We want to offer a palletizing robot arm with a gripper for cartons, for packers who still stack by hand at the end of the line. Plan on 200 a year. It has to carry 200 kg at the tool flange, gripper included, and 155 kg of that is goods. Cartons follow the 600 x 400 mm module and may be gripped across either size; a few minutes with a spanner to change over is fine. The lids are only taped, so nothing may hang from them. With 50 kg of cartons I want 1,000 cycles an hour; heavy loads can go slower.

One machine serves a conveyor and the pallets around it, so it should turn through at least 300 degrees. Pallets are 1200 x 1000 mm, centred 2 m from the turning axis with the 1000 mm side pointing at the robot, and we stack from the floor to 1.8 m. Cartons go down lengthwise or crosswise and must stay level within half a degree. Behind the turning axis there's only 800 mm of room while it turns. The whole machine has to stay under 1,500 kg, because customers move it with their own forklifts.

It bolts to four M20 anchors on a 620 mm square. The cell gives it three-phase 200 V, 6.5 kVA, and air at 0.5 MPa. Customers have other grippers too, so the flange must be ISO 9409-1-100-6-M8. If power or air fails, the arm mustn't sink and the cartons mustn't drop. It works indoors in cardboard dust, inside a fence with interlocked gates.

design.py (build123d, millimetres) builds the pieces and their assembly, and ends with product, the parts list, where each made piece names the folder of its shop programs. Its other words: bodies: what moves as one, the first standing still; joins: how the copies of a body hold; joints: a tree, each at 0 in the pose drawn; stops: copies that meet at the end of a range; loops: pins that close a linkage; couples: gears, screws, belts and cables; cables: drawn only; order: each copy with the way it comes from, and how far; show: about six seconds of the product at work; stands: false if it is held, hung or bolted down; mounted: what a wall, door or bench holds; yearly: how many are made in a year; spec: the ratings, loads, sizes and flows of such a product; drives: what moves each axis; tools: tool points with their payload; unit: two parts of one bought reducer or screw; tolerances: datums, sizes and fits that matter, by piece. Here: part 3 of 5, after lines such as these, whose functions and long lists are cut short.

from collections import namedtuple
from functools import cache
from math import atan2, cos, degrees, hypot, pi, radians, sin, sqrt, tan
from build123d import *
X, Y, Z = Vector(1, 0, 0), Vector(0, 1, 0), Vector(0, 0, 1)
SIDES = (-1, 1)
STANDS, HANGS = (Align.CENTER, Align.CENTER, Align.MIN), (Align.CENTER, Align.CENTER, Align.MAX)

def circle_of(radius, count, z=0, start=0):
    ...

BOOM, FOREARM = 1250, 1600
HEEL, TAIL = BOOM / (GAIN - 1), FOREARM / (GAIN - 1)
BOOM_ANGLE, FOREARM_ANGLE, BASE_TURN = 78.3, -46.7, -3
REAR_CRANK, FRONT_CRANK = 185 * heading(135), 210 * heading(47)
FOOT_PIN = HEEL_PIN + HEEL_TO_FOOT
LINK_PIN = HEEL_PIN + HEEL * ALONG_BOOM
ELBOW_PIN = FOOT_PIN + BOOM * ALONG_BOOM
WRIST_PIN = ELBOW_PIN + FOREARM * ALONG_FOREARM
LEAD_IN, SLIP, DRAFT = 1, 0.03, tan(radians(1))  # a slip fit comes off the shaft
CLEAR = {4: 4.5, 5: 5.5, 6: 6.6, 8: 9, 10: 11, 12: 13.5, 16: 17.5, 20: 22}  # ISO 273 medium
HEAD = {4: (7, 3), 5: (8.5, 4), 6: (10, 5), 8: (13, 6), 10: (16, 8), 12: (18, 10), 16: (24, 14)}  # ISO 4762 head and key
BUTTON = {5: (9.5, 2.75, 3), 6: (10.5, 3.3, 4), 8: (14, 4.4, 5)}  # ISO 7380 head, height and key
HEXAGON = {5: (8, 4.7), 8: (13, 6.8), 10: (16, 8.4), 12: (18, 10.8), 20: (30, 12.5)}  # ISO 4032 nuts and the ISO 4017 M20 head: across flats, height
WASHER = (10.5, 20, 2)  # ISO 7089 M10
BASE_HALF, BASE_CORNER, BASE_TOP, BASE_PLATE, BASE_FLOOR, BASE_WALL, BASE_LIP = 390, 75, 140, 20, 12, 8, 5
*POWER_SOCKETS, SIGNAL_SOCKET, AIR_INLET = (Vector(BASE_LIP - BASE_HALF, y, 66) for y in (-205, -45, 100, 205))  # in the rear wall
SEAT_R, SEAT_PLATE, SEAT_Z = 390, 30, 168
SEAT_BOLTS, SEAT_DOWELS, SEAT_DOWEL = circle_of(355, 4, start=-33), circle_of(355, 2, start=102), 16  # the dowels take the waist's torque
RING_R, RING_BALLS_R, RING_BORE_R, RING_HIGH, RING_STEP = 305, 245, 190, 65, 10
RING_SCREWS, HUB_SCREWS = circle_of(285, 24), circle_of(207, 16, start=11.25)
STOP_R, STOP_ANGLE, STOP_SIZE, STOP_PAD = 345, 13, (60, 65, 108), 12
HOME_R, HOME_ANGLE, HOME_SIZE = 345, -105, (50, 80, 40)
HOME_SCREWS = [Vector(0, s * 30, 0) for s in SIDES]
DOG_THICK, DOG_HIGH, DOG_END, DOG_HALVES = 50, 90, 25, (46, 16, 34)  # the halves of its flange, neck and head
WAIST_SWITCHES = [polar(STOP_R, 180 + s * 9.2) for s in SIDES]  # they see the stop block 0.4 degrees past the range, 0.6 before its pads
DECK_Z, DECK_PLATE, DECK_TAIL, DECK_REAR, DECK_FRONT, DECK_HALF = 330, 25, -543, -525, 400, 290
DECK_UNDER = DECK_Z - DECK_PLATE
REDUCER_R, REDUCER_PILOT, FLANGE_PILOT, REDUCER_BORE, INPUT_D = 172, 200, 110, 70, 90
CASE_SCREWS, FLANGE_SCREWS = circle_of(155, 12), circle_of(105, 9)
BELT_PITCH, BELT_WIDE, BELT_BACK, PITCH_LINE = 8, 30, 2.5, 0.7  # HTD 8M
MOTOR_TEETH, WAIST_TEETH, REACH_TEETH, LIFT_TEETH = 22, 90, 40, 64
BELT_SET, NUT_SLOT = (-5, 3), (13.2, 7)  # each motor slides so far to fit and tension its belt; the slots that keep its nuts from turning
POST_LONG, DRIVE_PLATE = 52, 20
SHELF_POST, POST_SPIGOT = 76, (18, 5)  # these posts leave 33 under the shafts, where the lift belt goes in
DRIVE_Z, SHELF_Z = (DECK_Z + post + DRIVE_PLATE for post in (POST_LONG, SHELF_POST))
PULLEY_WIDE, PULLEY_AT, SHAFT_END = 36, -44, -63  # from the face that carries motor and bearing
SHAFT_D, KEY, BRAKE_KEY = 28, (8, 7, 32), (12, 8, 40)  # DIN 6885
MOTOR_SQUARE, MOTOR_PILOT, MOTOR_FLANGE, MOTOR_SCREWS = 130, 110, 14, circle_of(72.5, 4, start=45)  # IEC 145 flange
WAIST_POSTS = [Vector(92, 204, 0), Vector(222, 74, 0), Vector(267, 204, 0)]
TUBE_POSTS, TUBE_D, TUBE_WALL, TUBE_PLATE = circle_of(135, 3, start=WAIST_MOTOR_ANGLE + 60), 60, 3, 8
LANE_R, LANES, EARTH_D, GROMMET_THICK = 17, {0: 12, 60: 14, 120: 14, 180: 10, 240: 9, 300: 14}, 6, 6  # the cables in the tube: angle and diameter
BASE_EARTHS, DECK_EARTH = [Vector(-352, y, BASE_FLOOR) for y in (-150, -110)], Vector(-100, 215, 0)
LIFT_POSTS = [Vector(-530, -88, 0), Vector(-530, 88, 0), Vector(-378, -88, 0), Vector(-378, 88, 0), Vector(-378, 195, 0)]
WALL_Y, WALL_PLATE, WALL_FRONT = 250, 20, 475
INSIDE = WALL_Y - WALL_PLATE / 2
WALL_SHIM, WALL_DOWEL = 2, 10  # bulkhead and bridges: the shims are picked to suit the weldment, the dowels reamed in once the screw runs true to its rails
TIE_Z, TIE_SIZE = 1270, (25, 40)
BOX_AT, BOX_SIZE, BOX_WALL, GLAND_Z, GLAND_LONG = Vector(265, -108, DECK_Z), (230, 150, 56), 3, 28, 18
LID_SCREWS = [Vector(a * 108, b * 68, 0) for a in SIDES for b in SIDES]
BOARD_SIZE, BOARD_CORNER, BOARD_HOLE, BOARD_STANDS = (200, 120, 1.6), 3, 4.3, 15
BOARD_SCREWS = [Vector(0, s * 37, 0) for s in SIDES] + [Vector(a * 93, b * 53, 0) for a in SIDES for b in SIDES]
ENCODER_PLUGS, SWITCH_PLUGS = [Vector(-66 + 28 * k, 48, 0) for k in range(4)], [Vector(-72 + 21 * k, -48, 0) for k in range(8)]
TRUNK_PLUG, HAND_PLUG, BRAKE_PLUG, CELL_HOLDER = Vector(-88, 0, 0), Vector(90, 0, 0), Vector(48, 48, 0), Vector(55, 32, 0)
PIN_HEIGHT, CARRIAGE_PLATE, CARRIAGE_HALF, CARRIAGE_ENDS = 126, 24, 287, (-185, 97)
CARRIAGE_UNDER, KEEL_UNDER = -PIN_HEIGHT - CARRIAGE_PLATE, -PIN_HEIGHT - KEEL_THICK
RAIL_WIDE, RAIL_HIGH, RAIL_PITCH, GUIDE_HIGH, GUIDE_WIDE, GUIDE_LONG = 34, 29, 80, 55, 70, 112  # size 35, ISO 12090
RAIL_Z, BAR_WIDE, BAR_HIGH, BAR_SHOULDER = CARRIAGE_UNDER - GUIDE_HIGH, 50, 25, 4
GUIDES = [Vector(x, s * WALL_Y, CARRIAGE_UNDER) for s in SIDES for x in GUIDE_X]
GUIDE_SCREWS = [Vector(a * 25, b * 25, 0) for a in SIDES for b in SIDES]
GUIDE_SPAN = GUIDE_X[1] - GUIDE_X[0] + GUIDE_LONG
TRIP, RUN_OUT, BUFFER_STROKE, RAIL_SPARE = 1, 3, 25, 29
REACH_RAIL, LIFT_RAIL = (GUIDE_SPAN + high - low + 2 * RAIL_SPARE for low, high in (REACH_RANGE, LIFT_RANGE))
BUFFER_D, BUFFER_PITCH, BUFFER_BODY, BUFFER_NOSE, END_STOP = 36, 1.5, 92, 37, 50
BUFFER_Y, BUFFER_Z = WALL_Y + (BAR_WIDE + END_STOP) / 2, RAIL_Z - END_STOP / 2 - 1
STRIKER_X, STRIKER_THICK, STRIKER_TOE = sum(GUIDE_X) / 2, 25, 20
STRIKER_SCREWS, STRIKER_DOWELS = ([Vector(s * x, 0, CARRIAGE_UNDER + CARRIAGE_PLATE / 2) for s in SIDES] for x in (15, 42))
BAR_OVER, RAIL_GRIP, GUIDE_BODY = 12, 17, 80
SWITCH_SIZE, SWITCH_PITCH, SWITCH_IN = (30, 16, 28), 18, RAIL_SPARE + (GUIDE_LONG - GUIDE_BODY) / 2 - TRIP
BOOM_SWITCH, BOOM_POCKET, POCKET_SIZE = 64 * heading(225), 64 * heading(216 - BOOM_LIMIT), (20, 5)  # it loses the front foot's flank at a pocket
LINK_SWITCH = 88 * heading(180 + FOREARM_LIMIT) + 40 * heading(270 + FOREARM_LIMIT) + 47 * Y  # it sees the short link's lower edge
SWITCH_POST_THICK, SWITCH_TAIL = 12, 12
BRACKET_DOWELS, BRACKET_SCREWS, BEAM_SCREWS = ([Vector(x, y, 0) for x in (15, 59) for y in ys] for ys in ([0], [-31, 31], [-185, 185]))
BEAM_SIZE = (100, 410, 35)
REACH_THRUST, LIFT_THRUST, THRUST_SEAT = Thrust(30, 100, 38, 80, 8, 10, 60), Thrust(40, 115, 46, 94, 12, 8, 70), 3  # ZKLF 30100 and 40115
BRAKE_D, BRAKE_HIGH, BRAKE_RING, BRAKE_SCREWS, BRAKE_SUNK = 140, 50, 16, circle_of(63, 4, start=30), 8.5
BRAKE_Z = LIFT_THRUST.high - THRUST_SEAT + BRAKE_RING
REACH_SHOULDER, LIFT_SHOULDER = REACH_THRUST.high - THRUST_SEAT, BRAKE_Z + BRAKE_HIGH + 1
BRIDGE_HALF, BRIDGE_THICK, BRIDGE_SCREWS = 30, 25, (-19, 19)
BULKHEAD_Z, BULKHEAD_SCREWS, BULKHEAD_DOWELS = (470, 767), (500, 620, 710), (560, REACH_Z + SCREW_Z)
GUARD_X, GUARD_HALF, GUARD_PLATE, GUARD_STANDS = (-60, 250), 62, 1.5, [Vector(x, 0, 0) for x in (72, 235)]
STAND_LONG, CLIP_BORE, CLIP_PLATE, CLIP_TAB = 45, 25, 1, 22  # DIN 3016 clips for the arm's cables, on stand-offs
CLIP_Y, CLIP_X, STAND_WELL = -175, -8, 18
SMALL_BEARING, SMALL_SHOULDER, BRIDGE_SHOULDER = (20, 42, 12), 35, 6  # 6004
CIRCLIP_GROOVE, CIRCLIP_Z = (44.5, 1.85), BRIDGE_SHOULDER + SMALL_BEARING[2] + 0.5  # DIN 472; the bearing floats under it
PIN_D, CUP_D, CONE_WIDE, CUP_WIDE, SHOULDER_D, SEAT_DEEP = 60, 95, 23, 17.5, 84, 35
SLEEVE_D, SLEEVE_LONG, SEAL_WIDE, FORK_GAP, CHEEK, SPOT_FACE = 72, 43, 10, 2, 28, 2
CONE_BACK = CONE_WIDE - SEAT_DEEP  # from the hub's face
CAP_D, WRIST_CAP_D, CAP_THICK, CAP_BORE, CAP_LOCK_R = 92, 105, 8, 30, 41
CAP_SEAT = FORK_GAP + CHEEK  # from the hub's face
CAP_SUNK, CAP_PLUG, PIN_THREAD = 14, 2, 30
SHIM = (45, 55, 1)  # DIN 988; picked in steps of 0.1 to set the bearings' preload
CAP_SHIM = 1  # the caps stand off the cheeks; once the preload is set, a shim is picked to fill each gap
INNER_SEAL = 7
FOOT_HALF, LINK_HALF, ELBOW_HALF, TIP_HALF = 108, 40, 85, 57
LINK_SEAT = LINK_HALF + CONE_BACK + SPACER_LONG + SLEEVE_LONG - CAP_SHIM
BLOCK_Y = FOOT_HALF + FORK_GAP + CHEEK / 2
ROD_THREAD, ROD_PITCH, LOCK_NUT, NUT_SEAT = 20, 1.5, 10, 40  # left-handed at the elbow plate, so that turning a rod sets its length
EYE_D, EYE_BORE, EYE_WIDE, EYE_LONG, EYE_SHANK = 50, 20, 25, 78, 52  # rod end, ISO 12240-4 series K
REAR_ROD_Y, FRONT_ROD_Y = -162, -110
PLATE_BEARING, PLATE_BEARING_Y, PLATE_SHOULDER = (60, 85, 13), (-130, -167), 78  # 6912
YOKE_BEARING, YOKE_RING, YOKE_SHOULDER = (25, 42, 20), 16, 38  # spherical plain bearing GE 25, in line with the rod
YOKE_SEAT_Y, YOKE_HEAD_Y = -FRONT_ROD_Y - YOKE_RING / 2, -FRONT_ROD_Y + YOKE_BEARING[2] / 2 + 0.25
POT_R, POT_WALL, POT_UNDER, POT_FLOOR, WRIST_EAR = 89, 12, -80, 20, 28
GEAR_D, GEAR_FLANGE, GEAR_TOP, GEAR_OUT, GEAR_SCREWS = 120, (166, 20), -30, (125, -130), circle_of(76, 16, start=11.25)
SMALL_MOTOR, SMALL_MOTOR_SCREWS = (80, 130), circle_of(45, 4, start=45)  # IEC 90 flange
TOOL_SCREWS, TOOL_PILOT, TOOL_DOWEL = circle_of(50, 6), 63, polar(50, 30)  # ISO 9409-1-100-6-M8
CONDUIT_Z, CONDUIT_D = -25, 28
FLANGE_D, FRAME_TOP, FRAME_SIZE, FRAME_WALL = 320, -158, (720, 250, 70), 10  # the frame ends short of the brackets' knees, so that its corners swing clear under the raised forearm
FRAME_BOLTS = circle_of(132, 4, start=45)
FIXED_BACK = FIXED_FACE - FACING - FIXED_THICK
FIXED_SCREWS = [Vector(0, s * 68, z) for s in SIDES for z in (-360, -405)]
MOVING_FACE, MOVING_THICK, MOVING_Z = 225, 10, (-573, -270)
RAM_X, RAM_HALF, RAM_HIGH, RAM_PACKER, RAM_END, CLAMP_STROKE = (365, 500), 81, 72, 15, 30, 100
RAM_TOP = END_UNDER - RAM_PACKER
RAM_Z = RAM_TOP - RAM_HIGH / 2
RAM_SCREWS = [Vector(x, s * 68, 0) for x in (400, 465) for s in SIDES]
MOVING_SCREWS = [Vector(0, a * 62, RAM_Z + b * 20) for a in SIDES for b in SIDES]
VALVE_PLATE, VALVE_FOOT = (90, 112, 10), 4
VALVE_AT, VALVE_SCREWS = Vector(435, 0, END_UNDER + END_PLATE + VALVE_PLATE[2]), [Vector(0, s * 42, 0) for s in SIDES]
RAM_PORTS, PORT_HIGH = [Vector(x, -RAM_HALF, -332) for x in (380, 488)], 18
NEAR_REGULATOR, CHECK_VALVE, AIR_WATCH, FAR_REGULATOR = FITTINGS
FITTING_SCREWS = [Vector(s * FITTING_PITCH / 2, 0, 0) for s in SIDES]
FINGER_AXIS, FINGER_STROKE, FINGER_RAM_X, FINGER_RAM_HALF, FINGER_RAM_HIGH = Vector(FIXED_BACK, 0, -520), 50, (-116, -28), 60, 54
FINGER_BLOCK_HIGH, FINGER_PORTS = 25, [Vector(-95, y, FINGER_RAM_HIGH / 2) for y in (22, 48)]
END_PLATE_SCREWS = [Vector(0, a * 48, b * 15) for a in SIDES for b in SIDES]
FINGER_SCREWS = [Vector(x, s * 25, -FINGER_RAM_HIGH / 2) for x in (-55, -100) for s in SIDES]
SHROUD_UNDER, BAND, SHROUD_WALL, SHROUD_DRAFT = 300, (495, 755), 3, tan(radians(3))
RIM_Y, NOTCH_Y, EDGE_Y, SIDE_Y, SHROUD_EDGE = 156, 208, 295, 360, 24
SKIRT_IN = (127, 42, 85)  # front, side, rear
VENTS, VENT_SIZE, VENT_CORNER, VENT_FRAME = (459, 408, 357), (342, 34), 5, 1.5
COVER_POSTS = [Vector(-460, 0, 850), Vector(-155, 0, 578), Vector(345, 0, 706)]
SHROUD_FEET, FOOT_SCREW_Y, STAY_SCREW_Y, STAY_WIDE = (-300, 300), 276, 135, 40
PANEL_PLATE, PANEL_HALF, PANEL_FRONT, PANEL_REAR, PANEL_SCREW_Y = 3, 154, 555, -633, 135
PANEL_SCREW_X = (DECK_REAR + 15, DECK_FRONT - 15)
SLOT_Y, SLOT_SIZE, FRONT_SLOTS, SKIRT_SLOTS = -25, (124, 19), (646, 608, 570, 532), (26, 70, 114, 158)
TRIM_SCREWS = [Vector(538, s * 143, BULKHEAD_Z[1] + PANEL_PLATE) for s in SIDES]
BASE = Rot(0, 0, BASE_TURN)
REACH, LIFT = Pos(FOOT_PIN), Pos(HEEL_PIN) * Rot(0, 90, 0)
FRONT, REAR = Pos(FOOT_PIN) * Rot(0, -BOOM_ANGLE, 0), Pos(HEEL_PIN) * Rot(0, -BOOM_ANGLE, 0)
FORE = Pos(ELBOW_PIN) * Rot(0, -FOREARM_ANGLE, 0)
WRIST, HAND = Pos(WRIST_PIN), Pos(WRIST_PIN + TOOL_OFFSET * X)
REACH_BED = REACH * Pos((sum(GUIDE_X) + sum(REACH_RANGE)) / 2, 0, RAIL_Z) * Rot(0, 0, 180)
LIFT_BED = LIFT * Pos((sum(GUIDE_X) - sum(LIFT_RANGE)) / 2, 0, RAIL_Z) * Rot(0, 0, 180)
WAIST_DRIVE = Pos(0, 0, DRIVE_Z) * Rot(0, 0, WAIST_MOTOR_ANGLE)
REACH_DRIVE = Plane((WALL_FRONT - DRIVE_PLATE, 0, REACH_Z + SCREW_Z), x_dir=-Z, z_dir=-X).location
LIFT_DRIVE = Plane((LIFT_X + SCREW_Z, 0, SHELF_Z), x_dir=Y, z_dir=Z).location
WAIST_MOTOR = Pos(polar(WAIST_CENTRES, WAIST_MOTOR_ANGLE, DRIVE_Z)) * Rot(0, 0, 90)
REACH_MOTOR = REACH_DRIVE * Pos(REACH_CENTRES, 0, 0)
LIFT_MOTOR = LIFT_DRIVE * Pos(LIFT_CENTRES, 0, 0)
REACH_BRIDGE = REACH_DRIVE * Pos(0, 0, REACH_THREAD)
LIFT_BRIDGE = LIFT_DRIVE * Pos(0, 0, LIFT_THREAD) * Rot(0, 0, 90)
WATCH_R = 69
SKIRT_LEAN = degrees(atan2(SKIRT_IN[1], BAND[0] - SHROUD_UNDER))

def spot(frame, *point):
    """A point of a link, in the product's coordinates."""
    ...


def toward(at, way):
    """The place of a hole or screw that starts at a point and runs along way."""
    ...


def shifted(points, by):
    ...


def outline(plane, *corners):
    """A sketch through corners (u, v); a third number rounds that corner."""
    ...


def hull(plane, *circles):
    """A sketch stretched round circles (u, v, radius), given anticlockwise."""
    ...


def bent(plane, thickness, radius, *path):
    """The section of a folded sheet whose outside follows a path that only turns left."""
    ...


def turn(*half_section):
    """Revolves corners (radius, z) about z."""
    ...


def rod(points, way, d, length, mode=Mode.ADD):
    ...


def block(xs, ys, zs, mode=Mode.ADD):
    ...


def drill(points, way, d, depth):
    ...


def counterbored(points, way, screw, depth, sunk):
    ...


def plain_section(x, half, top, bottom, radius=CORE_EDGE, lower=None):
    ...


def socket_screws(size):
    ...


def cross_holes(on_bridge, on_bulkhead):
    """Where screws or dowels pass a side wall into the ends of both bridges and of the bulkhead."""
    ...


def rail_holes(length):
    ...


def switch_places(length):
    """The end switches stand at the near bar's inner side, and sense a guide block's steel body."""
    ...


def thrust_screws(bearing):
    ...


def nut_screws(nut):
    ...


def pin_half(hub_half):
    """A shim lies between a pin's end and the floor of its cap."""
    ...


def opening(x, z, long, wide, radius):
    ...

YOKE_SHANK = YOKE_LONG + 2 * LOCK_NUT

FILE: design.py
@cache
def make_front_panel():
    top, under, screw_x = BULKHEAD_Z[1] + PANEL_PLATE, DECK_UNDER - PANEL_PLATE, WALL_FRONT - DRIVE_PLATE / 2
    knee, toe = Vector(PANEL_FRONT, SLOT_Y, BAND[0]), Vector(PANEL_FRONT - SKIRT_IN[0], SLOT_Y, under)
    with BuildPart() as part:
        extrude(bent(Plane.XZ, PANEL_PLATE, 4, (PANEL_SCREW_X[1] - 15, under), (toe.X, under), (knee.X, knee.Z), (PANEL_FRONT, top), (screw_x - 10, top)), PANEL_HALF, both=True)
        extrude(outline(Plane.XY.offset(top), (screw_x - 20, -70), (PANEL_FRONT - 28, -70, 10), (PANEL_FRONT - 28, 70, 10), (screw_x - 20, 70)), -PANEL_PLATE, mode=Mode.SUBTRACT)
        down = (toe - knee).normalized()
        for plane in [Plane((knee.X, knee.Y, z), x_dir=Y, z_dir=X) for z in FRONT_SLOTS] + [Plane(knee + down * run, x_dir=Y, z_dir=down.cross(Y)) for run in SKIRT_SLOTS]:
            with BuildSketch(plane):
                SlotOverall(*SLOT_SIZE)
            extrude(amount=-PANEL_PLATE, mode=Mode.SUBTRACT)
        drill([(screw_x, s * PANEL_SCREW_Y, top) for s in SIDES], -Z, CLEAR[6], PANEL_PLATE)
        drill([(PANEL_SCREW_X[1], s * PANEL_SCREW_Y, under) for s in SIDES], Z, CLEAR[6], PANEL_PLATE)
        drill(TRIM_SCREWS, -Z, CLEAR[5], PANEL_PLATE)
    return part.part


@cache
def make_rear_panel():
    top, under, screw_x = TIE_Z + PANEL_PLATE, DECK_UNDER - PANEL_PLATE, DECK_REAR + TIE_SIZE[0] / 2
    with BuildPart() as part:
        extrude(bent(Plane.XZ, PANEL_PLATE, 4, (screw_x + 10, top), (PANEL_REAR + 42, top), (PANEL_REAR, BAND[1]), (PANEL_REAR, BAND[0]), (PANEL_REAR + SKIRT_IN[2], under), (PANEL_SCREW_X[0] + 15, under)), PANEL_HALF, both=True)
        drill([(screw_x, s * PANEL_SCREW_Y, top) for s in SIDES], -Z, CLEAR[6], PANEL_PLATE)
        drill([(PANEL_SCREW_X[0], s * PANEL_SCREW_Y, under) for s in SIDES], Z, CLEAR[6], PANEL_PLATE)
    return part.part


@cache
def make_junction_board():
    with BuildPart() as part:
        with BuildSketch():
            RectangleRounded(*BOARD_SIZE[:2], BOARD_CORNER)
        extrude(amount=BOARD_SIZE[2])
        drill(BOARD_SCREWS, Z, BOARD_HOLE, BOARD_SIZE[2])
        drill([TRUNK_PLUG + s * 63.5 / 2 * Y for s in SIDES], Z, 3.2, BOARD_SIZE[2])  # D-sub, 37 poles
        drill([CELL_HOLDER + s * Vector(23.2, -6) for s in SIDES], Z, 2.6, BOARD_SIZE[2])  # the pegs of an AA holder
    return part.part


# ---------------------------------------------------------------- Bought parts, to their catalogue sizes

def hexagon(across, z, high, mode=Mode.ADD):
    extrude(outline(Plane.XY.offset(z), *[(p.X, p.Y) for p in circle_of(across / sqrt(3), 6)]), high, mode=mode)


@cache
def make_screw(standard, d, length):
    shank = [(0, -length), (d / 2 - 0.6, -length), (d / 2, 0.6 - length)]
    with BuildPart() as part:
        if standard == "ISO4762":
            head, key = HEAD[d]
            turn(*shank, (d / 2, 0), (head / 2, 0), (head / 2, 0.9 * d), (head / 2 - 0.1 * d, d), (0, d))
            hexagon(key, d, -0.55 * d, Mode.SUBTRACT)
        elif standard == "ISO7380":
            head, high, key = BUTTON[d]
            turn(*shank, (d / 2, 0), (head / 2, 0), (head / 2, 0.15 * high), (0.4 * head, 0.7 * high), (0.22 * head, high), (0, high))
            hexagon(key, high, -0.6 * high, Mode.SUBTRACT)
        elif standard == "ISO10642":
            turn(*shank, (d / 2, -0.62 * d), (1.12 * d, 0), (0, 0))
            hexagon(round(0.63 * d), 0, -0.36 * d, Mode.SUBTRACT)
        elif standard == "ISO4017":
            turn(*shank, (d / 2, 0), (0, 0))
            hexagon(HEXAGON[d][0], 0, HEXAGON[d][1])
        else:  # set screw or stud
            turn(*shank, (d / 2, 0), (0, 0))
            if standard == "ISO4026":
                hexagon(d / 2, 0, -d / 2, Mode.SUBTRACT)
    return part.part


@cache
def make_nut(d, high):
    with BuildPart() as part:
        hexagon(HEXAGON[d][0], 0, high)
        drill([(0, 0, 0)], Z, d, high)
    return part.part


@cache
def make_ring(inner, outer, high):
    """A bearing's ring, a seal or a dowel, standing on z = 0."""
    with BuildPart() as part:
        edge = min(0.5, high / 4)
        turn((inner / 2, 0), (outer / 2 - edge, 0), (outer / 2, edge), (outer / 2, high - edge), (outer / 2 - edge, high), (inner / 2, high))
    return part.part


def ball_bearing(sizes, outer):
    inner_d, outer_d, wide = sizes
    race = inner_d + 0.32 * (outer_d - inner_d)
    return make_ring(race + 0.1, outer_d, wide) if outer else make_ring(inner_d, race, wide)


@cache
def make_circlip():
    with BuildPart() as part:
        with BuildSketch():
            Circle(CIRCLIP_GROOVE[0] / 2)
            with Locations((1, 0)):
                Circle(CIRCLIP_GROOVE[0] / 2 - 3.1, mode=Mode.SUBTRACT)
            Rectangle(CIRCLIP_GROOVE[0], 12, align=(Align.MIN, Align.CENTER), mode=Mode.SUBTRACT)
        extrude(amount=1.75)
    return part.part


@cache
def make_buffer():
    """Its collar stands on z = 0; the plunger is drawn in one with the body"""
    r, button = BUFFER_D / 2, BUFFER_NOSE - 4
    collar = button - BUFFER_STROKE
    with BuildPart() as part:
        turn((0, -BUFFER_BODY), (r - 1, -BUFFER_BODY), (r, 1 - BUFFER_BODY), (r, 0), (7, 0), (7, button), (10, button), (10, BUFFER_NOSE), (0, BUFFER_NOSE))
        hexagon(41, 0, collar)
    return part.part


@cache
def make_earth_lug():
    with BuildPart() as part:
        rod([(0, 0, 0)], Z, 15, 1.5)
        block((0, 12), (-4, 4), (0, 1.5))
        block((11, 24), (-4, 4), (0, 8))
        drill([(0, 0, 0)], Z, 8.4, 1.5)
    return part.part


@cache
def make_bearing_cup():
    with BuildPart() as part:
        turn((40, 0), (CUP_D / 2 - 1, 0), (CUP_D / 2, 1), (CUP_D / 2, CUP_WIDE), (45, CUP_WIDE))
    return part.part


@cache
def make_bearing_cone():
    with BuildPart() as part:
        turn((PIN_D / 2, 0), (37, 0), (37, 1), (40 + 5 / CUP_WIDE - 0.03, 1), (44.97, CUP_WIDE), (44, 20), (38, 20), (38, CONE_WIDE), (PIN_D / 2, CONE_WIDE))
    return part.part


@cache
def make_slewing_outer():
    r, middle = RING_BALLS_R + 0.05, (RING_HIGH + RING_STEP) / 2
    with BuildPart() as part:
        turn((r, 0), (RING_R, 0), (RING_R, RING_HIGH - 2), (RING_R - 2, RING_HIGH), (r, RING_HIGH), (r, middle + 12), (r + 12, middle), (r, middle - 12))
        drill(RING_SCREWS, Z, CLEAR[12], RING_HIGH)
    return part.part


@cache
def make_slewing_inner():
    r, middle, top = RING_BALLS_R, (RING_HIGH + RING_STEP) / 2, RING_HIGH + RING_STEP
    with BuildPart() as part:
        turn((RING_BORE_R, RING_STEP), (r, RING_STEP), (r, middle - 12), (r + 12, middle), (r, middle + 12), (r, top), (RING_BORE_R, top))
        drill(shifted(HUB_SCREWS, top * Z), -Z, 12, 34)
    return part.part


REDUCER_HIGH = DECK_UNDER - SEAT_Z


@cache
def make_reducer_flange():
    r, pilot = REDUCER_BORE / 2, FLANGE_PILOT / 2 - SLIP
    with BuildPart() as part:
        turn((r, -8), (pilot - 1, -8), (pilot, -7), (pilot, 0), (130, 0), (130, 30), (140, 30), (140, REDUCER_HIGH - 25), (r, REDUCER_HIGH - 25))
        drill(FLANGE_SCREWS, Z, 12, 28)
    return part.part


@cache
def make_reducer_case():
    pilot, top = REDUCER_PILOT / 2 - SLIP, REDUCER_HIGH
    with BuildPart() as part:
        turn((130.05, 18), (REDUCER_R, 18), (REDUCER_R, top), (pilot, top), (pilot, top + 7), (pilot - 1, top + 8), (INPUT_D / 2 + 0.05, top + 8), (INPUT_D / 2 + 0.05, top - 14),
             (55, top - 14), (55, top - 24.9), (140.05, top - 24.9), (140.05, 29.9), (130.05, 29.9))
        drill(shifted(CASE_SCREWS, top * Z), -Z, 12, 26)
    return part.part

def keyway(shaft_d, middle, key=KEY):
    """The seat of a key on the +x side of a shaft."""
    wide, high, long = key
    with BuildSketch(Plane.YZ.offset(shaft_d / 2 + 3 - high)) as slot:
        with Locations((0, middle)):
            SlotOverall(long, wide, rotation=90)
    extrude(slot.sketch, high, mode=Mode.SUBTRACT)


@cache
def make_reducer_input():
    """Its origin lies in the drive's face, like a motor's."""
    low = DECK_UNDER - DRIVE_Z - 24.5
    with BuildPart() as part:
        turn((REDUCER_BORE / 2, low), (54.5, low), (54.5, low + 10.4), (INPUT_D / 2, low + 10.4), (INPUT_D / 2, -DRIVE_PLATE - 4), (REDUCER_BORE / 2, -DRIVE_PLATE - 4))
        keyway(INPUT_D, PULLEY_AT)
    return part.part


@cache
def make_key(key):
    wide, high, long = key
    with BuildPart() as part:
        with BuildSketch(Plane.YZ):
            SlotOverall(long, wide, rotation=90)
        extrude(amount=-high)
    return part.part


def pulley_r(teeth):
    return teeth * BELT_PITCH / (2 * pi) - PITCH_LINE


@cache
def make_pulley(teeth, shaft_d):
    r, half = pulley_r(teeth), PULLEY_WIDE / 2
    with BuildPart() as part:
        Cylinder(r, PULLEY_WIDE)
        drill(circle_of(r - 0.8, teeth, half), -Z, 5.2, PULLEY_WIDE)
        if teeth == MOTOR_TEETH:
            rod([(0, 0, -half), (0, 0, half - 1.5)], Z, 2 * r + 7, 1.5)
        drill([(0, 0, half)], -Z, shaft_d, PULLEY_WIDE)
        block((0, shaft_d / 2 + 3.3), (-KEY[0] / 2, KEY[0] / 2), (-half, half), Mode.SUBTRACT)
        drill([(shaft_d / 2, 0, 0)], X, 6, r)
        if teeth == LIFT_TEETH:
            drill(circle_of(WATCH_R, 6, half, 30), -Z, 12, PULLEY_WIDE)
    return part.part


@cache
def make_belt(teeth, centres):
    with BuildPart() as part:
        for grow, mode in ((BELT_BACK, Mode.ADD), (0, Mode.SUBTRACT)):
            extrude(hull(Plane.XY, (0, 0, pulley_r(teeth) + grow), (centres, 0, pulley_r(MOTOR_TEETH) + grow)), BELT_WIDE / 2, both=True, mode=mode)
    return part.part


def servo_case(square, long, pilot, flange, screws, screw, shaft_d):
    """Flange on z = 0, then windings, brake and encoder; the two sockets stand on its +y side."""
    half, body = square / 2, 0.82 * long
    extrude(outline(Plane.XY, (half, -half, 4), (half, half, 4), (-half, half, 4), (-half, -half, 4)), body)
    for p in screws:
        notch = screw + 1
        block((p.X - notch * (1 if p.X > 0 else -1), 2 * p.X), (p.Y - notch * (1 if p.Y > 0 else -1), 2 * p.Y), (flange, body), Mode.SUBTRACT)
    rod([(0, 0, body)], Z, 0.76 * square, long - body)
    rod([(0, 0, 0)], -Z, pilot - 2 * SLIP, 0.045 * square)
    rod([(0, half, 0.65 * long)], Y, 0.26 * square, 0.17 * square)
    rod([(0, 0.3 * square, 0.91 * long)], Y, 0.18 * square, 0.26 * square)
    drill(screws, Z, CLEAR[screw], flange)
    drill([(0, 0, -10)], Z, shaft_d + 0.1, 0.75 * long + 10)
    drill([(0, 0, 19.9)], Z, square / 2 + 1, 0.4 * long + 0.2)


def servo_rotor(square, long, shaft_d, shaft_end):
    rod([(0, 0, shaft_end)], Z, shaft_d, 0.74 * long - shaft_end)
    rod([(0, 0, 20)], Z, square / 2, 0.4 * long)


@cache
def make_motor(long):
    with BuildPart() as part:
        servo_case(MOTOR_SQUARE, long, MOTOR_PILOT, MOTOR_FLANGE, MOTOR_SCREWS, 8, SHAFT_D)
    return part.part


@cache
def make_rotor(long):
    with BuildPart() as part:
        servo_rotor(MOTOR_SQUARE, long, SHAFT_D, SHAFT_END)
        keyway(SHAFT_D, PULLEY_AT)
    return part.part


@cache
def make_wrist_motor():
    with BuildPart() as part:
        servo_case(*SMALL_MOTOR, 70, 8, SMALL_MOTOR_SCREWS, 6, 19)
    return part.part


@cache
def make_wrist_rotor():
    with BuildPart() as part:
        servo_rotor(*SMALL_MOTOR, 19, -35)
        block((3.5, 12.5), (-3, 3), (-35, -12))  # its key
    return part.part


@cache
def make_gear_case():
    under, r = POT_UNDER + 2, GEAR_D / 2 - SLIP
    with BuildPart() as part:
        turn((52.05, under - GEAR_FLANGE[1]), (GEAR_FLANGE[0] / 2, under - GEAR_FLANGE[1]), (GEAR_FLANGE[0] / 2, under), (r, under), (r, GEAR_TOP - 2), (r - 2, GEAR_TOP), (35, GEAR_TOP), (35, GEAR_TOP - 5),
             (16.05, GEAR_TOP - 5), (16.05, GEAR_TOP - 12), (20.05, GEAR_TOP - 12), (20.05, GEAR_TOP - 40), (55.05, GEAR_TOP - 40), (55.05, under - 12), (52.05, under - 12))
        drill(shifted(GEAR_SCREWS, under * Z), -Z, CLEAR[6], GEAR_FLANGE[1])
        drill(shifted(SMALL_MOTOR_SCREWS, GEAR_TOP * Z), -Z, 6, 16)
    return part.part


@cache
def make_gear_input():
    with BuildPart() as part:
        turn((0, GEAR_TOP - 39.9), (20, GEAR_TOP - 39.9), (20, GEAR_TOP - 12.1), (16, GEAR_TOP - 12.1), (16, GEAR_TOP - 6), (9.5, GEAR_TOP - 6), (9.5, GEAR_TOP - 36), (0, GEAR_TOP - 36))
        block((0, 12.8), (-3, 3), (GEAR_TOP - 36, GEAR_TOP), Mode.SUBTRACT)
    return part.part


@cache
def make_gear_output():
    (d, face), under = GEAR_OUT, POT_UNDER + 2
    with BuildPart() as part:
        turn((0, face + 6), (TOOL_PILOT / 2, face + 6), (TOOL_PILOT / 2, face), (d / 2, face), (d / 2, under - GEAR_FLANGE[1] - 1), (52, under - GEAR_FLANGE[1] - 1), (52, under - 11.9), (55, under - 11.9),
             (55, GEAR_TOP - 40.1), (0, GEAR_TOP - 40.1))
        drill(shifted(TOOL_SCREWS, face * Z), Z, 8, 17)
        drill([TOOL_DOWEL + face * Z], Z, 8, 12)
    return part.part


@cache
def make_ball_screw(d, bearing, shoulder, thread):
    """The groove isn't drawn."""
    step = -DRIVE_PLATE - 5
    with BuildPart() as part:
        turn((0, SHAFT_END), (SHAFT_D / 2, SHAFT_END), (SHAFT_D / 2, step), (bearing.bore / 2, step), (bearing.bore / 2, shoulder), (d / 2, shoulder),
             (d / 2, thread - 2), (13, thread - 2), (13, thread + BRIDGE_SHOULDER), (SMALL_BEARING[0] / 2, thread + BRIDGE_SHOULDER), (SMALL_BEARING[0] / 2, thread + BRIDGE_THICK), (0, thread + BRIDGE_THICK))
        keyway(SHAFT_D, PULLEY_AT)
        if bearing == LIFT_THRUST:
            keyway(bearing.bore, BRAKE_Z + BRAKE_HIGH / 2, BRAKE_KEY)
    return part.part


@cache
def make_ball_nut(screw_d, nut):
    inner, r = screw_d / 2 + 0.05, nut.d / 2
    with BuildPart() as part:
        turn((inner, -nut.long), (r - 1, -nut.long), (r - SLIP, 1 - nut.long), (r - SLIP, 0), (nut.flange / 2, 0), (nut.flange / 2, nut.thick), (inner, nut.thick))
        drill(nut_screws(nut), Z, CLEAR[nut.screw], nut.thick)
    return part.part


@cache
def make_thrust_ring(bearing, outer):
    race, middle = bearing.hole / 2 - 3 + 0.05 * outer, bearing.high / 2
    r = (bearing.d if outer else bearing.bore) / 2
    with BuildPart() as part:
        turn((r, 0), (race, 0), (race, middle - 5), (race + 4, middle), (race, middle + 5), (race, bearing.high), (r, bearing.high))
        if outer:
            drill(thrust_screws(bearing), Z, CLEAR[bearing.screw], bearing.high)
    return part.part


@cache
def make_screw_nut(bearing):
    """It is drawn up by a pin spanner and locked by screws, both in its free face."""
    r = bearing.bore / 2
    with BuildPart() as part:
        turn((r, 0), (r + 9, 0), (r + 9, -20), (r, -20))
        drill(circle_of(r + 4.5, 4, -20), Z, 5, 6)
        drill(circle_of(r + 4.5, 4, -20, 45), Z, 3, 3)
    return part.part


BRAKE_HUB, BRAKE_DISC = 30, (55, 8, 16)  # the hub's radius; the disc's radius and faces


@cache
def make_screw_brake():
    (disc, low, high), inner, pilot = BRAKE_DISC, BRAKE_HUB + 0.5, (LIFT_THRUST.hole - SLIP) / 2
    with BuildPart() as part:
        turn((inner, -3), (pilot, -3), (pilot, 0), (BRAKE_D / 2, 0), (BRAKE_D / 2, BRAKE_HIGH), (inner, BRAKE_HIGH), (inner, high + 0.1), (disc + 1, high + 0.1), (disc + 1, low - 0.1), (inner, low - 0.1))
        counterbored(shifted(BRAKE_SCREWS, BRAKE_HIGH * Z), -Z, 6, BRAKE_HIGH, BRAKE_SUNK)
    return part.part


@cache
def make_brake_hub():
    """Keyed on the screw, and clamped between its shoulder and its bearing."""
    (disc, low, high), inner, top = BRAKE_DISC, LIFT_THRUST.bore / 2, LIFT_SHOULDER - BRAKE_Z
    with BuildPart() as part:
        turn((inner, -BRAKE_RING), (BRAKE_HUB, -BRAKE_RING), (BRAKE_HUB, low), (disc, low), (disc, high), (BRAKE_HUB, high), (BRAKE_HUB, top), (inner, top))
        block((0, inner + 3.3), (-BRAKE_KEY[0] / 2, BRAKE_KEY[0] / 2), (-BRAKE_RING, top), Mode.SUBTRACT)
    return part.part


def rail_section(gap):
    half, waist = RAIL_WIDE / 2 + gap, RAIL_WIDE / 2 - 5 + gap
    right = [(half, 0), (half, 9), (waist, 14), (waist, 18), (half, 23), (half, RAIL_HIGH + gap)]
    return outline(Plane.YZ, *right, *[(-y, z) for y, z in right[::-1]])


@cache
def make_rail(length):
    with BuildPart() as part:
        extrude(rail_section(0), length / 2, both=True)
        counterbored(shifted(rail_holes(length), RAIL_HIGH * Z), -Z, 8, RAIL_HIGH, RAIL_HIGH - RAIL_GRIP)
    return part.part


@cache
def make_guide_block():
    with BuildPart() as part:
        block((-GUIDE_LONG / 2, GUIDE_LONG / 2), (-GUIDE_WIDE / 2 + 1, GUIDE_WIDE / 2 - 1), (7.5, GUIDE_HIGH - 3))
        block((-GUIDE_BODY / 2, GUIDE_BODY / 2), (-GUIDE_WIDE / 2, GUIDE_WIDE / 2), (7.5, GUIDE_HIGH))
        extrude(rail_section(0.04), GUIDE_LONG, both=True, mode=Mode.SUBTRACT)
        drill(shifted(GUIDE_SCREWS, GUIDE_HIGH * Z), -Z, 8, 14)
    return part.part


@cache
def make_cable_clip():
    """Its tab lies on z = 0, round the origin; the loop stands at +y, and the cables run along x."""
    r = CLIP_BORE / 2
    with BuildPart() as part:
        block((-7.5, 7.5), (-8, CLIP_TAB), (0, 2 * CLIP_PLATE))
        rod([(-7.5, CLIP_TAB, r + 2 * CLIP_PLATE)], X, CLIP_BORE + 3, 15)
        drill([(-7.5, CLIP_TAB, r + 2 * CLIP_PLATE)], X, CLIP_BORE, 15)
        drill([(0, 0, 0)], Z, 6.4, 2 * CLIP_PLATE)
    return part.part


@cache
def make_end_switch():
    wide, thick, high = SWITCH_SIZE
    with BuildPart() as part:
        block((-wide / 2, wide / 2), (0, thick), (-10, high - 10))
        drill([(s * SWITCH_PITCH / 2, 0, 0) for s in SIDES], Y, CLEAR[5], thick)
    return part.part


@cache
def make_barrel_switch(nose):
    """Its lock nut stands on z = 0."""
    with BuildPart() as part:
        rod([(0, 0, -nose)], Z, 12, nose + SWITCH_TAIL)
        hexagon(17, 0, 4)
    return part.part


@cache
def make_home_switch():
    with BuildPart() as part:
        Box(*HOME_SIZE, align=STANDS)
        fillet(part.edges().filter_by(Axis.Z), 4)
        counterbored(shifted(HOME_SCREWS, HOME_SIZE[2] * Z), -Z, 6, HOME_SIZE[2], 8)
    return part.part


@cache
def make_socket(size):
    half = size / 2 - 9.5
    with BuildPart() as part:
        extrude(plain_section(0, size / 2 + 5, 21.5, -21.5, 4), -5)
        extrude(plain_section(-30, half, 17, -17, 6), 30 + BASE_WALL + 12)
        extrude(plain_section(-30, half - 3, 14, -14, 4), 14, mode=Mode.SUBTRACT)
        block((-30, -16), (half - 5, half - 2), (-2, 2))  # keys the plug
        drill(socket_screws(size), -X, CLEAR[4], 5)
    return part.part


@cache
def make_arm_coupling():
    with BuildPart() as part:
        hexagon(27, 0, 6)
        rod([(0, 0, 6)], Z, 26, 30)
        rod([(0, 0, 0)], -Z, 20, 18)
    return part.part


def gland_at(plug):
    """Where a plug's cable leaves the box by the nearest wall, and which way."""
    long, wide, _ = BOX_SIZE
    out = (plug.Y * Y if plug.Y else plug).normalized()
    return (plug.X * X + wide / 2 * out if plug.Y else long / 2 * out) + GLAND_Z * Z, out


GLANDS = {"Switch gland": (12, 4, SWITCH_PLUGS), "Signal gland": (16, 7, [*ENCODER_PLUGS, BRAKE_PLUG, HAND_PLUG]), "Trunk gland": (25, LANES[300], [TRUNK_PLUG])}  # thread, cable, plugs


@cache
def make_gland(thread, cable_d):
    with BuildPart() as part:
        hexagon(thread + 3, 0, 4)
        rod([(0, 0, 4)], Z, thread + 2, GLAND_LONG - 4)
        rod([(0, 0, 0)], -Z, thread, 6)
        drill([(0, 0, -6)], Z, cable_d + 0.2, GLAND_LONG + 6)
    return part.part


@cache
def make_board_box():
    long, wide, high = BOX_SIZE
    with BuildPart() as part:
        extrude(opening(0, 0, long, wide, 6), high)
        extrude(opening(0, BOX_WALL, long - 2 * BOX_WALL, wide - 2 * BOX_WALL, 3), high, mode=Mode.SUBTRACT)
        rod(LID_SCREWS, Z, 11, high)
        drill(shifted(LID_SCREWS, high * Z), -Z, 4, 12)
        drill(BOARD_SCREWS, Z, CLEAR[4], BOX_WALL)
        for thread, _, plugs in GLANDS.values():
            for at, out in map(gland_at, plugs):
                drill([at], -out, thread, BOX_WALL)
    return part.part


@cache
def make_box_lid():
    with BuildPart() as part:
        extrude(opening(0, 0, *BOX_SIZE[:2], 6), BOX_WALL)
        drill(LID_SCREWS, Z, CLEAR[4], BOX_WALL)
    return part.part


@cache
def make_air_inlet():
    with BuildPart() as part:
        hexagon(22, 0, 8)
        rod([(0, 0, 24)], -Z, 16, 42)
        drill([(0, 0, 24)], -Z, 10, 42)
    return part.part


@cache
def make_stand_off(d, long):
    with BuildPart() as part:
        hexagon(HEAD[d][0], 0, long)
        rod([(0, 0, 0)], -Z, d, 8)
        drill([(0, 0, long)], -Z, d, 2 * d + 1)
    return part.part


@cache
def make_rod_eye():
    """The shank points along x."""
    with BuildPart() as part:
        rod([(0, -9, 0)], Y, EYE_D, 18)
        rod([(22, 0, 0)], X, ROD_THREAD, EYE_LONG - 22)
        Sphere(17.5, mode=Mode.SUBTRACT)
    return part.part


@cache
def make_rod_ball():
    with BuildPart() as part:
        Sphere(17.47)
        Box(40, EYE_WIDE, 40, mode=Mode.INTERSECT)
        drill([(0, -EYE_WIDE, 0)], Y, EYE_BORE, 2 * EYE_WIDE)
    return part.part


@cache
def make_yoke_bearing(outer):
    inner_d, outer_d, wide = YOKE_BEARING
    with BuildPart() as part:
        Cylinder(outer_d / 2, YOKE_RING if outer else wide)
        Sphere(17.75 if outer else 17.72, mode=Mode.SUBTRACT if outer else Mode.INTERSECT)
        drill([(0, 0, -wide)], Z, inner_d, 2 * wide)
    return part.part


@cache
def make_conduit_elbow():
    with BuildPart() as part:
        rod([(-POT_WALL, 0, 0)], X, 25, POT_WALL)
        block((0, 36), (-18, 18), (-18, 22))
        rod([(18, 0, 22)], Z, 33, 20)
        extrude(outline(Plane.XY.offset(30), *[(18 + p.X, p.Y) for p in circle_of(20.5, 6, start=30)]), 12)
        drill([(-POT_WALL, 0, 0)], X, 19, POT_WALL + 24)
        drill([(18, 0, -10)], Z, CONDUIT_D + 1, 60)
    return part.part


RAM_GUIDES = [Vector(0, s * 58, RAM_Z) for s in SIDES]


@cache
def make_ram_body():
    with BuildPart() as part:
        extrude(plain_section(RAM_X[0], RAM_HALF, RAM_TOP, RAM_TOP - RAM_HIGH, 4), RAM_X[1] - RAM_X[0])
        drill(shifted(RAM_GUIDES, RAM_X[0] * X), X, 25.1, RAM_X[1] - RAM_X[0])
        drill([(RAM_X[0], 0, RAM_Z)], X, 20.1, 10)
        drill([(RAM_X[0] + 8, 0, RAM_Z)], X, 63.1, CLAMP_STROKE + 14)
        drill([(RAM_X[1], 0, RAM_Z)], -X, 58, 4)
        rod([(RAM_X[1] - 4, 0, RAM_Z)], X, 44, 3)
        drill([(RAM_X[1], a * 55, RAM_Z + b * 27) for a in SIDES for b in SIDES], -X, 8.5, 15)
        drill(RAM_PORTS, Y, 10, 9)
        drill(shifted(RAM_SCREWS, RAM_TOP * Z), -Z, 10, 22)
    return part.part


@cache
def make_ram_slide():
    back = MOVING_FACE + MOVING_THICK
    with BuildPart() as part:
        extrude(plain_section(back, RAM_HALF - 2, RAM_TOP - 2, RAM_TOP - RAM_HIGH + 2, 4), RAM_END)
        rod(shifted(RAM_GUIDES, (back + RAM_END) * X), X, 25, RAM_X[1] - 5 - back - RAM_END)  # shut, they still fill all four bushings, of which the front two take 2.2 kN each
        rod([(back + RAM_END, 0, RAM_Z)], X, 20, CLAMP_STROKE + 10)
        rod([(RAM_X[0] + 8, 0, RAM_Z)], X, 63, 13)
        drill(shifted(MOVING_SCREWS, back * X), X, 10, 22)
    return part.part


@cache
def make_valve_block():
    with BuildPart() as part:
        block((-38, 50), (-50, 50), (0, VALVE_FOOT))
        block((-38, 50), (-34, 34), (VALVE_FOOT, 38))
        for y in (-30, 2):
            block((0, 78), (y, y + 28), (38, 70))
        rod([(-19, 14, 38)], Z, 35, 40)
        rod([(50, 20, 28)], X, 14, 78)
        drill([(-19, 14, 78)], -Z, CONDUIT_D + 1, 30)
        drill(VALVE_SCREWS, Z, CLEAR[5], VALVE_FOOT)
    return part.part


@cache
def make_port_fitting(across):
    with BuildPart() as part:
        rod([(0, 0, -7)], Z, 10, 7)
        hexagon(across, 0, PORT_HIGH - 6)
        rod([(0, 0, 0)], Z, 12, PORT_HIGH)
        drill([(0, 0, -7)], Z, 4, PORT_HIGH + 7)
    return part.part


def fitting_foot():
    block((-32, 32), (-4, 0), (-9, 9))
    drill(FITTING_SCREWS, -Y, CLEAR[5], 4)


@cache
def make_regulator():
    with BuildPart() as part:
        fitting_foot()
        block((-19, 19), (-40, 0), (-14, 38))
        rod([(0, -20, 38)], Z, 18, 10)
        rod([(0, -20, 48)], Z, 30, 12)
        rod([(0, -20, -14)], -Z, 18, 14)
        rod([(0, -40, 12)], -Y, 27, 8)  # its gauge
        drill([(0, -48, 12)], Y, 23, 1.5)
    return part.part


@cache
def make_check_valve():
    with BuildPart() as part:
        fitting_foot()
        block((-19, 19), (-44, 0), (-18, 28))
    return part.part


@cache
def make_pressure_switch():
    with BuildPart() as part:
        fitting_foot()
        block((-15, 15), (-28, 0), (-26, 8))
    return part.part


FINGER_GUIDES = [s * 43 * Y for s in SIDES]


@cache
def make_finger_cylinder():
    (rear, front), half = FINGER_RAM_X, FINGER_RAM_HIGH / 2
    with BuildPart() as part:
        extrude(plain_section(rear, FINGER_RAM_HALF, half, -half, 3), front - rear)
        drill(FINGER_GUIDES, -X, 16.1, -rear)
        drill([(0, 0, 0)], -X, 16.1, 50)
        drill([(rear + 8, 0, 0)], X, 40.1, FINGER_STROKE + 13)
        drill(FINGER_SCREWS, Z, 8, 14)
        drill(FINGER_PORTS, -Z, 10, 9)
    return part.part


@cache
def make_finger_piston():
    rear = FINGER_RAM_X[0]
    with BuildPart() as part:
        extrude(plain_section(0, FINGER_RAM_HALF - 2, 22, -22, 3), -16)
        rod(FINGER_GUIDES, -X, 16, -rear)
        rod([(0, 0, 0)], -X, 16, -rear - 10)
        rod([(rear + 8, 0, 0)], X, 40, 13)
        drill(END_PLATE_SCREWS, -X, 8, 16)
    return part.part


# ---------------------------------------------------------------- Where the repeated pieces sit: (body, place) for each copy

def seated(body, frame, points, way):
    return [(body, frame * toward(point, way)) for point in points]


def outward(frame, side, y):
    """On a pivot's axis, y to one side of the arm's plane, with z pointing away from it."""
    return frame * Plane((0, side * y, 0), x_dir=-Z, z_dir=side * Y).location


ORIGIN, DECK = Location(), Pos(0, 0, DECK_Z)
LINK_FORK, TAIL_FORK, ELBOW_FORK = REAR * Pos(HEEL, 0, 0), REAR * Pos(HEEL + BOOM, 0, 0), FRONT * Pos(BOOM, 0, 0)
ELBOW, TIP = Pos(ELBOW_PIN), FORE * Pos(FOREARM, 0, 0)
LINK = Pos(LINK_PIN) * Rot(0, -FOREARM_ANGLE, 0)
YOKE = Pos(WRIST_PIN + FRONT_CRANK) * Rot(0, -FOREARM_ANGLE, 0)
REAR_ROD = Pos(FOOT_PIN + REAR_CRANK + REAR_ROD_Y * Y) * Rot(0, -BOOM_ANGLE, 0)
FRONT_ROD = Pos(ELBOW_PIN + FRONT_CRANK + FRONT_ROD_Y * Y) * Rot(0, -FOREARM_ANGLE, 0)
ONWARD, BACKWARD = Rot(0, 90, 0), Rot(0, -90, 0)  # lay a turned piece along x
STOP = BASE * Rot(0, 0, STOP_ANGLE) * Pos(STOP_R, 0, BASE_TOP + SEAT_PLATE)
HOME = BASE * Rot(0, 0, HOME_ANGLE) * Pos(HOME_R, 0, BASE_TOP + SEAT_PLATE)
WRIST_MOTOR = HAND * Pos(0, 0, GEAR_TOP) * Rot(0, 0, 90)
FINGERS = HAND * Pos(FINGER_AXIS)
BOX = Pos(BOX_AT)
BOARD = BOX * Pos(0, 0, BOX_WALL + BOARD_STANDS)
BRAKE = LIFT_DRIVE * Pos(0, 0, BRAKE_Z)
REACH_BEARING, LIFT_BEARING = (drive * Pos(0, 0, -THRUST_SEAT) for drive in (REACH_DRIVE, LIFT_DRIVE))
SCREEN = Pos(0, SIDE_Y, BAND[0]) * Rot(90 - SKIRT_LEAN, 0, 0) * Pos(0, (VENTS[1] - BAND[0]) / cos(radians(SKIRT_LEAN)), SHROUD_WALL)

SLIDES = [("reach", REACH, REACH_BED, REACH_RAIL, REACH_DRIVE, REACH_BRIDGE), ("lift", LIFT, LIFT_BED, LIFT_RAIL, LIFT_DRIVE, LIFT_BRIDGE)]
PULLEYS = [("waist rotor", WAIST_MOTOR, SHAFT_D), ("reach rotor", REACH_MOTOR, SHAFT_D), ("lift rotor", LIFT_MOTOR, SHAFT_D),
           ("waist input", WAIST_DRIVE, INPUT_D), ("reach screw", REACH_DRIVE, SHAFT_D), ("lift screw", LIFT_DRIVE, SHAFT_D)]
# Each pair of taper roller bearings: where, its hub's half width, the hub's body, the pin's body
HUBS = [(REAR, FOOT_HALF, "rear boom", "lift carriage"), (FRONT, FOOT_HALF, "front boom", "reach carriage"), (FRONT, LINK_HALF, "short link", "reach carriage"),
        (LINK_FORK, LINK_HALF, "short link", "rear boom"), (TAIL_FORK, ELBOW_HALF, "forearm", "rear boom"), (ELBOW_FORK, ELBOW_HALF, "forearm", "front boom"), (TIP, TIP_HALF, "forearm", "wrist")]
CAPS = [(body, outward(frame, side, seat + CAP_SHIM)) for body, frame, seat in (("lift carriage", LIFT, FOOT_HALF + CAP_SEAT), ("reach carriage", REACH, FOOT_HALF + CAP_SEAT), ("rear boom", LINK_FORK, LINK_SEAT),
        ("rear boom", TAIL_FORK, ELBOW_HALF + CAP_SEAT), ("front boom", ELBOW_FORK, ELBOW_HALF + CAP_SEAT)) for side in (1, -1)]  # the last is the elbow sleeve
WRIST_CAPS = [("wrist", outward(WRIST, side, TIP_HALF + CAP_SEAT + CAP_SHIM)) for side in (1, -1)]
EYES = [("rear rod", "reach carriage", REAR_ROD), ("rear rod", "elbow plate", REAR_ROD * Pos(BOOM, 0, 0) * Rot(0, 180, 0)), ("front rod", "elbow plate", FRONT_ROD)]
RIGHT_EYES, LEFT_EYES = EYES[:1], EYES[1:]
YOKE_END = FRONT_ROD * Pos(FOREARM, 0, 0) * Rot(0, 180, 0)
TRACKS = [bed * Pos(0, side * WALL_Y, 0) for _, _, bed, *_ in SLIDES for side in SIDES]
END_STOPS = [bed * Plane((end * ((rail - GUIDE_SPAN) / 2 - RAIL_SPARE + STRIKER_TOE + RUN_OUT + BUFFER_NOSE), s * BUFFER_Y, BUFFER_Z - RAIL_Z), x_dir=Z, z_dir=-end * X).location
             for _, _, bed, rail, *_ in SLIDES for s in SIDES for end in SIDES]
STRIKERS = [(f"{axis} carriage", frame * Pos(STRIKER_X, 0, 0) * Rot(0, 0, half_turn) * Pos(0, CARRIAGE_HALF, 0)) for axis, frame, *_ in SLIDES for half_turn in (0, 180)]
# The stand-offs of the two clips between which the arm's cables roll: under the reach screw's bridge, and under its carriage
CLIP_STANDS = [(body, Plane(at, x_dir=-X, z_dir=-Z).location) for body, at in (("turntable", spot(REACH_BRIDGE, BRIDGE_HALF, -CLIP_Y, BRIDGE_THICK / 2)),
                                                                             ("reach carriage", spot(REACH, CLIP_X, CLIP_Y, CARRIAGE_UNDER)))]
GUARD = REACH_DRIVE * Pos(0, 0, -DRIVE_PLATE - STAND_LONG - GUARD_PLATE)
# Each shim: the pin's body and place, and how far out it lies.
SHIMS = [(body, frame, pin_half(half)) for body, frame, half in (("lift carriage", LIFT, FOOT_HALF), ("reach carriage", REACH, FOOT_HALF), ("rear boom", LINK_FORK, ELBOW_HALF),
         ("rear boom", TAIL_FORK, ELBOW_HALF), ("wrist", WRIST, TIP_HALF))]
SWITCHES = [bed * Pos(p + WALL_Y * Y) * Rot(0, 0, 180) for _, _, bed, rail, *_ in SLIDES for p in switch_places(rail)]

PLACES = {
    "Power socket": [("base", BASE * Pos(p)) for p in POWER_SOCKETS],
    "Seat dowel": [("base", BASE * Pos(p + (BASE_TOP - 18) * Z)) for p in SEAT_DOWELS] + [("base", STOP * Pos(0, 0, -20)), ("turntable", Pos(-STOP_R, 0, DECK_UNDER - 18))],
    "Stop pad": [("base", STOP * Plane((0, s * STOP_SIZE[1] / 2, DECK_UNDER - DOG_HIGH + DOG_END / 2 - STOP.position.Z), z_dir=s * Y).location) for s in SIDES],
    "Side wall": [("turntable", Pos(0, s * WALL_Y, 0)) for s in SIDES],
    "Reach bar": [("turntable", at) for at in TRACKS[:2]],
    "Lift bar": [("turntable", at) for at in TRACKS[2:]],
    "Reach rail": [("turntable", at) for at in TRACKS[:2]],
    "Lift rail": [("turntable", at) for at in TRACKS[2:]],
    "End stop": [("turntable", at) for at in END_STOPS],
    "Buffer": [("turntable", at) for at in END_STOPS],
    "Striker": STRIKERS,
    "Striker dowel": [p for body, at in STRIKERS for p in seated(body, at, shifted(STRIKER_DOWELS, -16 * Y), -Y)],
    "Bridge shim": [("turntable", bridge * Pos(0, s * (INSIDE - WALL_SHIM / 2), BRIDGE_THICK / 2) * Rot(90, 0, 0)) for *_, bridge in SLIDES for s in SIDES],
    "Bulkhead shim": [("turntable", Plane((WALL_FRONT - DRIVE_PLATE / 2, s * (INSIDE - WALL_SHIM / 2), 0), x_dir=Z, z_dir=Y).location) for s in SIDES],
    "Wall dowel": [("turntable", toward(p + s * (INSIDE - 20) * Y, -s * Y)) for p in cross_holes([0], BULKHEAD_DOWELS) for s in SIDES],
    "Waist switch": [("turntable", DECK * Pos(p)) for p in WAIST_SWITCHES],
    "Angle switch": seated("reach carriage", REACH, [LINK_SWITCH, BOOM_SWITCH + (BLOCK_Y + CHEEK / 2) * Y], -Y),
    "Stand-off": seated("turntable", REACH_DRIVE, shifted(GUARD_STANDS, -DRIVE_PLATE * Z), Z) + CLIP_STANDS,
    "Cable clip": [(body, at * Pos(0, 0, STAND_LONG)) for body, at in CLIP_STANDS],
    "Motor nut": [("turntable", frame * Pos(p + (NUT_SLOT[1] - DRIVE_PLATE) * Z) * Rot(180, 0, 0)) for frame in (REACH_MOTOR, LIFT_MOTOR) for p in MOTOR_SCREWS],
    "End switch": [("turntable", at) for at in SWITCHES],
    "Post": [("turntable", DECK * Pos(p)) for p in WAIST_POSTS + TUBE_POSTS] + [("hand", HAND * Pos(p + FIXED_BACK * X) * BACKWARD) for p in FIXED_SCREWS],
    "Shelf post": [("turntable", DECK * Pos(p + SHELF_POST / 2 * Z)) for p in LIFT_POSTS],
    "Earth lug": [("base", BASE * Pos(p)) for p in BASE_EARTHS] + [("turntable", DECK * Pos(DECK_EARTH))],
    "Board stand": [("turntable", BOX * Pos(p + BOX_WALL * Z)) for p in BOARD_SCREWS],
    **{name: [("turntable", BOX * Plane(at, x_dir=Z, z_dir=out).location) for at, out in map(gland_at, plugs)] for name, (*_, plugs) in GLANDS.items()},
    "Motor pulley": [(body, frame * Pos(0, 0, PULLEY_AT)) for body, frame, _ in PULLEYS[:3]],
    "Key": [(body, frame * Pos(d / 2 + 3, 0, PULLEY_AT)) for body, frame, d in PULLEYS],
    "Bridge": [("turntable", bridge) for *_, bridge in SLIDES],
    "Small bearing outer": [("turntable", bridge * Pos(0, 0, BRIDGE_SHOULDER)) for *_, bridge in SLIDES],

    "Small bearing inner": [(f"{axis} screw", bridge * Pos(0, 0, BRIDGE_SHOULDER)) for axis, *_, bridge in SLIDES],
    "Circlip": [("turntable", bridge * Pos(0, 0, CIRCLIP_Z + 0.05)) for *_, bridge in SLIDES],
    "Guide block": [(f"{axis} carriage", frame * Pos(g.X, g.Y, RAIL_Z)) for axis, frame, *_ in SLIDES for g in GUIDES],
    "Carriage plate": [(f"{axis} carriage", frame * Pos(0, 0, -PIN_HEIGHT)) for axis, frame, *_ in SLIDES],
    "Shaft block": [(f"{axis} carriage", frame * Rot(0, 0, half_turn) * Pos(0, BLOCK_Y, 0)) for axis, frame, *_ in SLIDES for half_turn in (0, 180)],
    "Block dowel": [(f"{axis} carriage", frame * Pos(0, s * BLOCK_Y, -PIN_HEIGHT - 15)) for axis, frame, *_ in SLIDES for s in SIDES],
    "Bracket dowel": [p for axis, frame, *_ in SLIDES for p in seated(f"{axis} carriage", frame, shifted(BRACKET_DOWELS, (KEEL_UNDER - 15) * Z), -Z)]
                     + seated("lift carriage", LIFT, shifted(BRACKET_DOWELS, (KEEL_UNDER - BEAM_SIZE[2] - 15) * Z), -Z),
    "Bearing cup": [(hub, outward(frame, s, half - SEAT_DEEP)) for frame, half, hub, _ in HUBS for s in SIDES],
    "Bearing cone": [(pin, outward(frame, s, half - SEAT_DEEP)) for frame, half, _, pin in HUBS for s in SIDES],
    "Lip seal": [(hub, outward(frame, s, half - SEAL_WIDE - 1)) for frame, half, hub, _ in HUBS for s in SIDES],
    "Inner seal": [("front boom", outward(FRONT, s, FOOT_HALF - SEAT_DEEP - INNER_SEAL - 1)) for s in SIDES],
    "Shim": [(body, outward(frame, s, y)) for body, frame, y in SHIMS for s in (1, -1)]
            + [("front boom", outward(ELBOW, s, y)) for s, y in ((1, pin_half(ELBOW_HALF)), (-1, PLATE_BEARING[2] - PLATE_BEARING_Y[1] - SHIM[2]))],
    "Link spacer": [(pin, outward(frame, s, half + CONE_BACK)) for frame, half, _, pin in HUBS[2:4] for s in SIDES],
    "Foot pin": [(body, outward(frame, 1, 0)) for body, frame in (("lift carriage", LIFT), ("reach carriage", REACH))],
    "Tail pin": [("rear boom", outward(frame, 1, 0)) for frame in (LINK_FORK, TAIL_FORK)],
    "Pivot cap": CAPS[:-1],
    "Wrist cap": WRIST_CAPS,
    "Cap shim": CAPS + WRIST_CAPS,
    "Cap plug": [(body, at * Pos(0, 0, CAP_THICK - CAP_PLUG)) for body, at in CAPS[6:8]],
    "Plate bearing outer": [("elbow plate", outward(ELBOW, -1, -y)) for y in PLATE_BEARING_Y],
    "Plate bearing inner": [("front boom", outward(ELBOW, -1, -y)) for y in PLATE_BEARING_Y],
    "Rod eye": [(body, at) for body, _, at in RIGHT_EYES],
    "Rod ball": [(body, at) for _, body, at in RIGHT_EYES],
    "Left eye": [(body, at) for body, _, at in LEFT_EYES],
    "Left ball": [(body, at) for _, body, at in LEFT_EYES],
    "Rod pin": [(body, outward(at, 1, EYE_WIDE / 2)) for _, body, at in EYES],
    "Rod plug": [(body, at * Pos(EYE_SHANK, 0, 0) * ONWARD) for body, _, at in RIGHT_EYES] + [("front rod", YOKE_END * Pos(YOKE_SHANK, 0, 0) * ONWARD)],
    "Rod nut": [(body, at * Pos(EYE_SHANK, 0, 0) * BACKWARD) for body, _, at in RIGHT_EYES] + [("front rod", YOKE_END * Pos(YOKE_SHANK - k * LOCK_NUT, 0, 0) * BACKWARD) for k in (0, 1)],
    "Left plug": [(body, at * Pos(EYE_SHANK, 0, 0) * ONWARD) for body, _, at in LEFT_EYES],
    "Left nut": [(body, at * Pos(EYE_SHANK, 0, 0) * BACKWARD) for body, _, at in LEFT_EYES],
    "Yoke bearing outer": [("front rod", outward(YOKE, s, -FRONT_ROD_Y)) for s in SIDES],
    "Yoke bearing inner": [("wrist", outward(YOKE, s, -FRONT_ROD_Y)) for s in SIDES],
    "Yoke pin": [("wrist", outward(YOKE, s, YOKE_HEAD_Y)) for s in SIDES],
    "Yoke washer": [("wrist", outward(YOKE, -s, -TIP_HALF - FORK_GAP)) for s in SIDES],
    "Yoke nut": [("wrist", outward(YOKE, -s, WASHER[2] - TIP_HALF - FORK_GAP)) for s in SIDES],
    "Frame nut": seated("hand", HAND, shifted(FRAME_BOLTS, (FRAME_TOP - FRAME_WALL) * Z), Z),
    "End bracket": [("hand", HAND * Rot(0, 0, half_turn)) for half_turn in (0, 180)],
    "Regulator": [("hand", HAND * at) for at in (NEAR_REGULATOR, FAR_REGULATOR)],
    "Port fitting": seated("hand", HAND, RAM_PORTS, Y),
    "Port valve": seated("fingers", FINGERS, FINGER_PORTS, -Z),
    "Cover post": [("turntable", Plane(p + s * (WALL_Y + WALL_PLATE / 2) * Y, z_dir=s * Y).location) for s in SIDES for p in COVER_POSTS],
    "Shroud foot": [("turntable", Rot(0, 0, half_turn) * Pos(x, 0, 0)) for half_turn in (180, 0) for x in SHROUD_FEET],
    "Shroud stay": [("turntable", Pos(spot(LIFT_BRIDGE, BRIDGE_THICK * Z)) * Rot(0, 0, half_turn)) for half_turn in (180, 0)],
    "Vent screen": [("turntable", Rot(0, 0, half_turn) * SCREEN) for half_turn in (180, 0)],
    "Vent frame": [("turntable", Rot(0, 0, half_turn) * SCREEN * Pos(0, 0, -SHROUD_WALL)) for half_turn in (180, 0)],
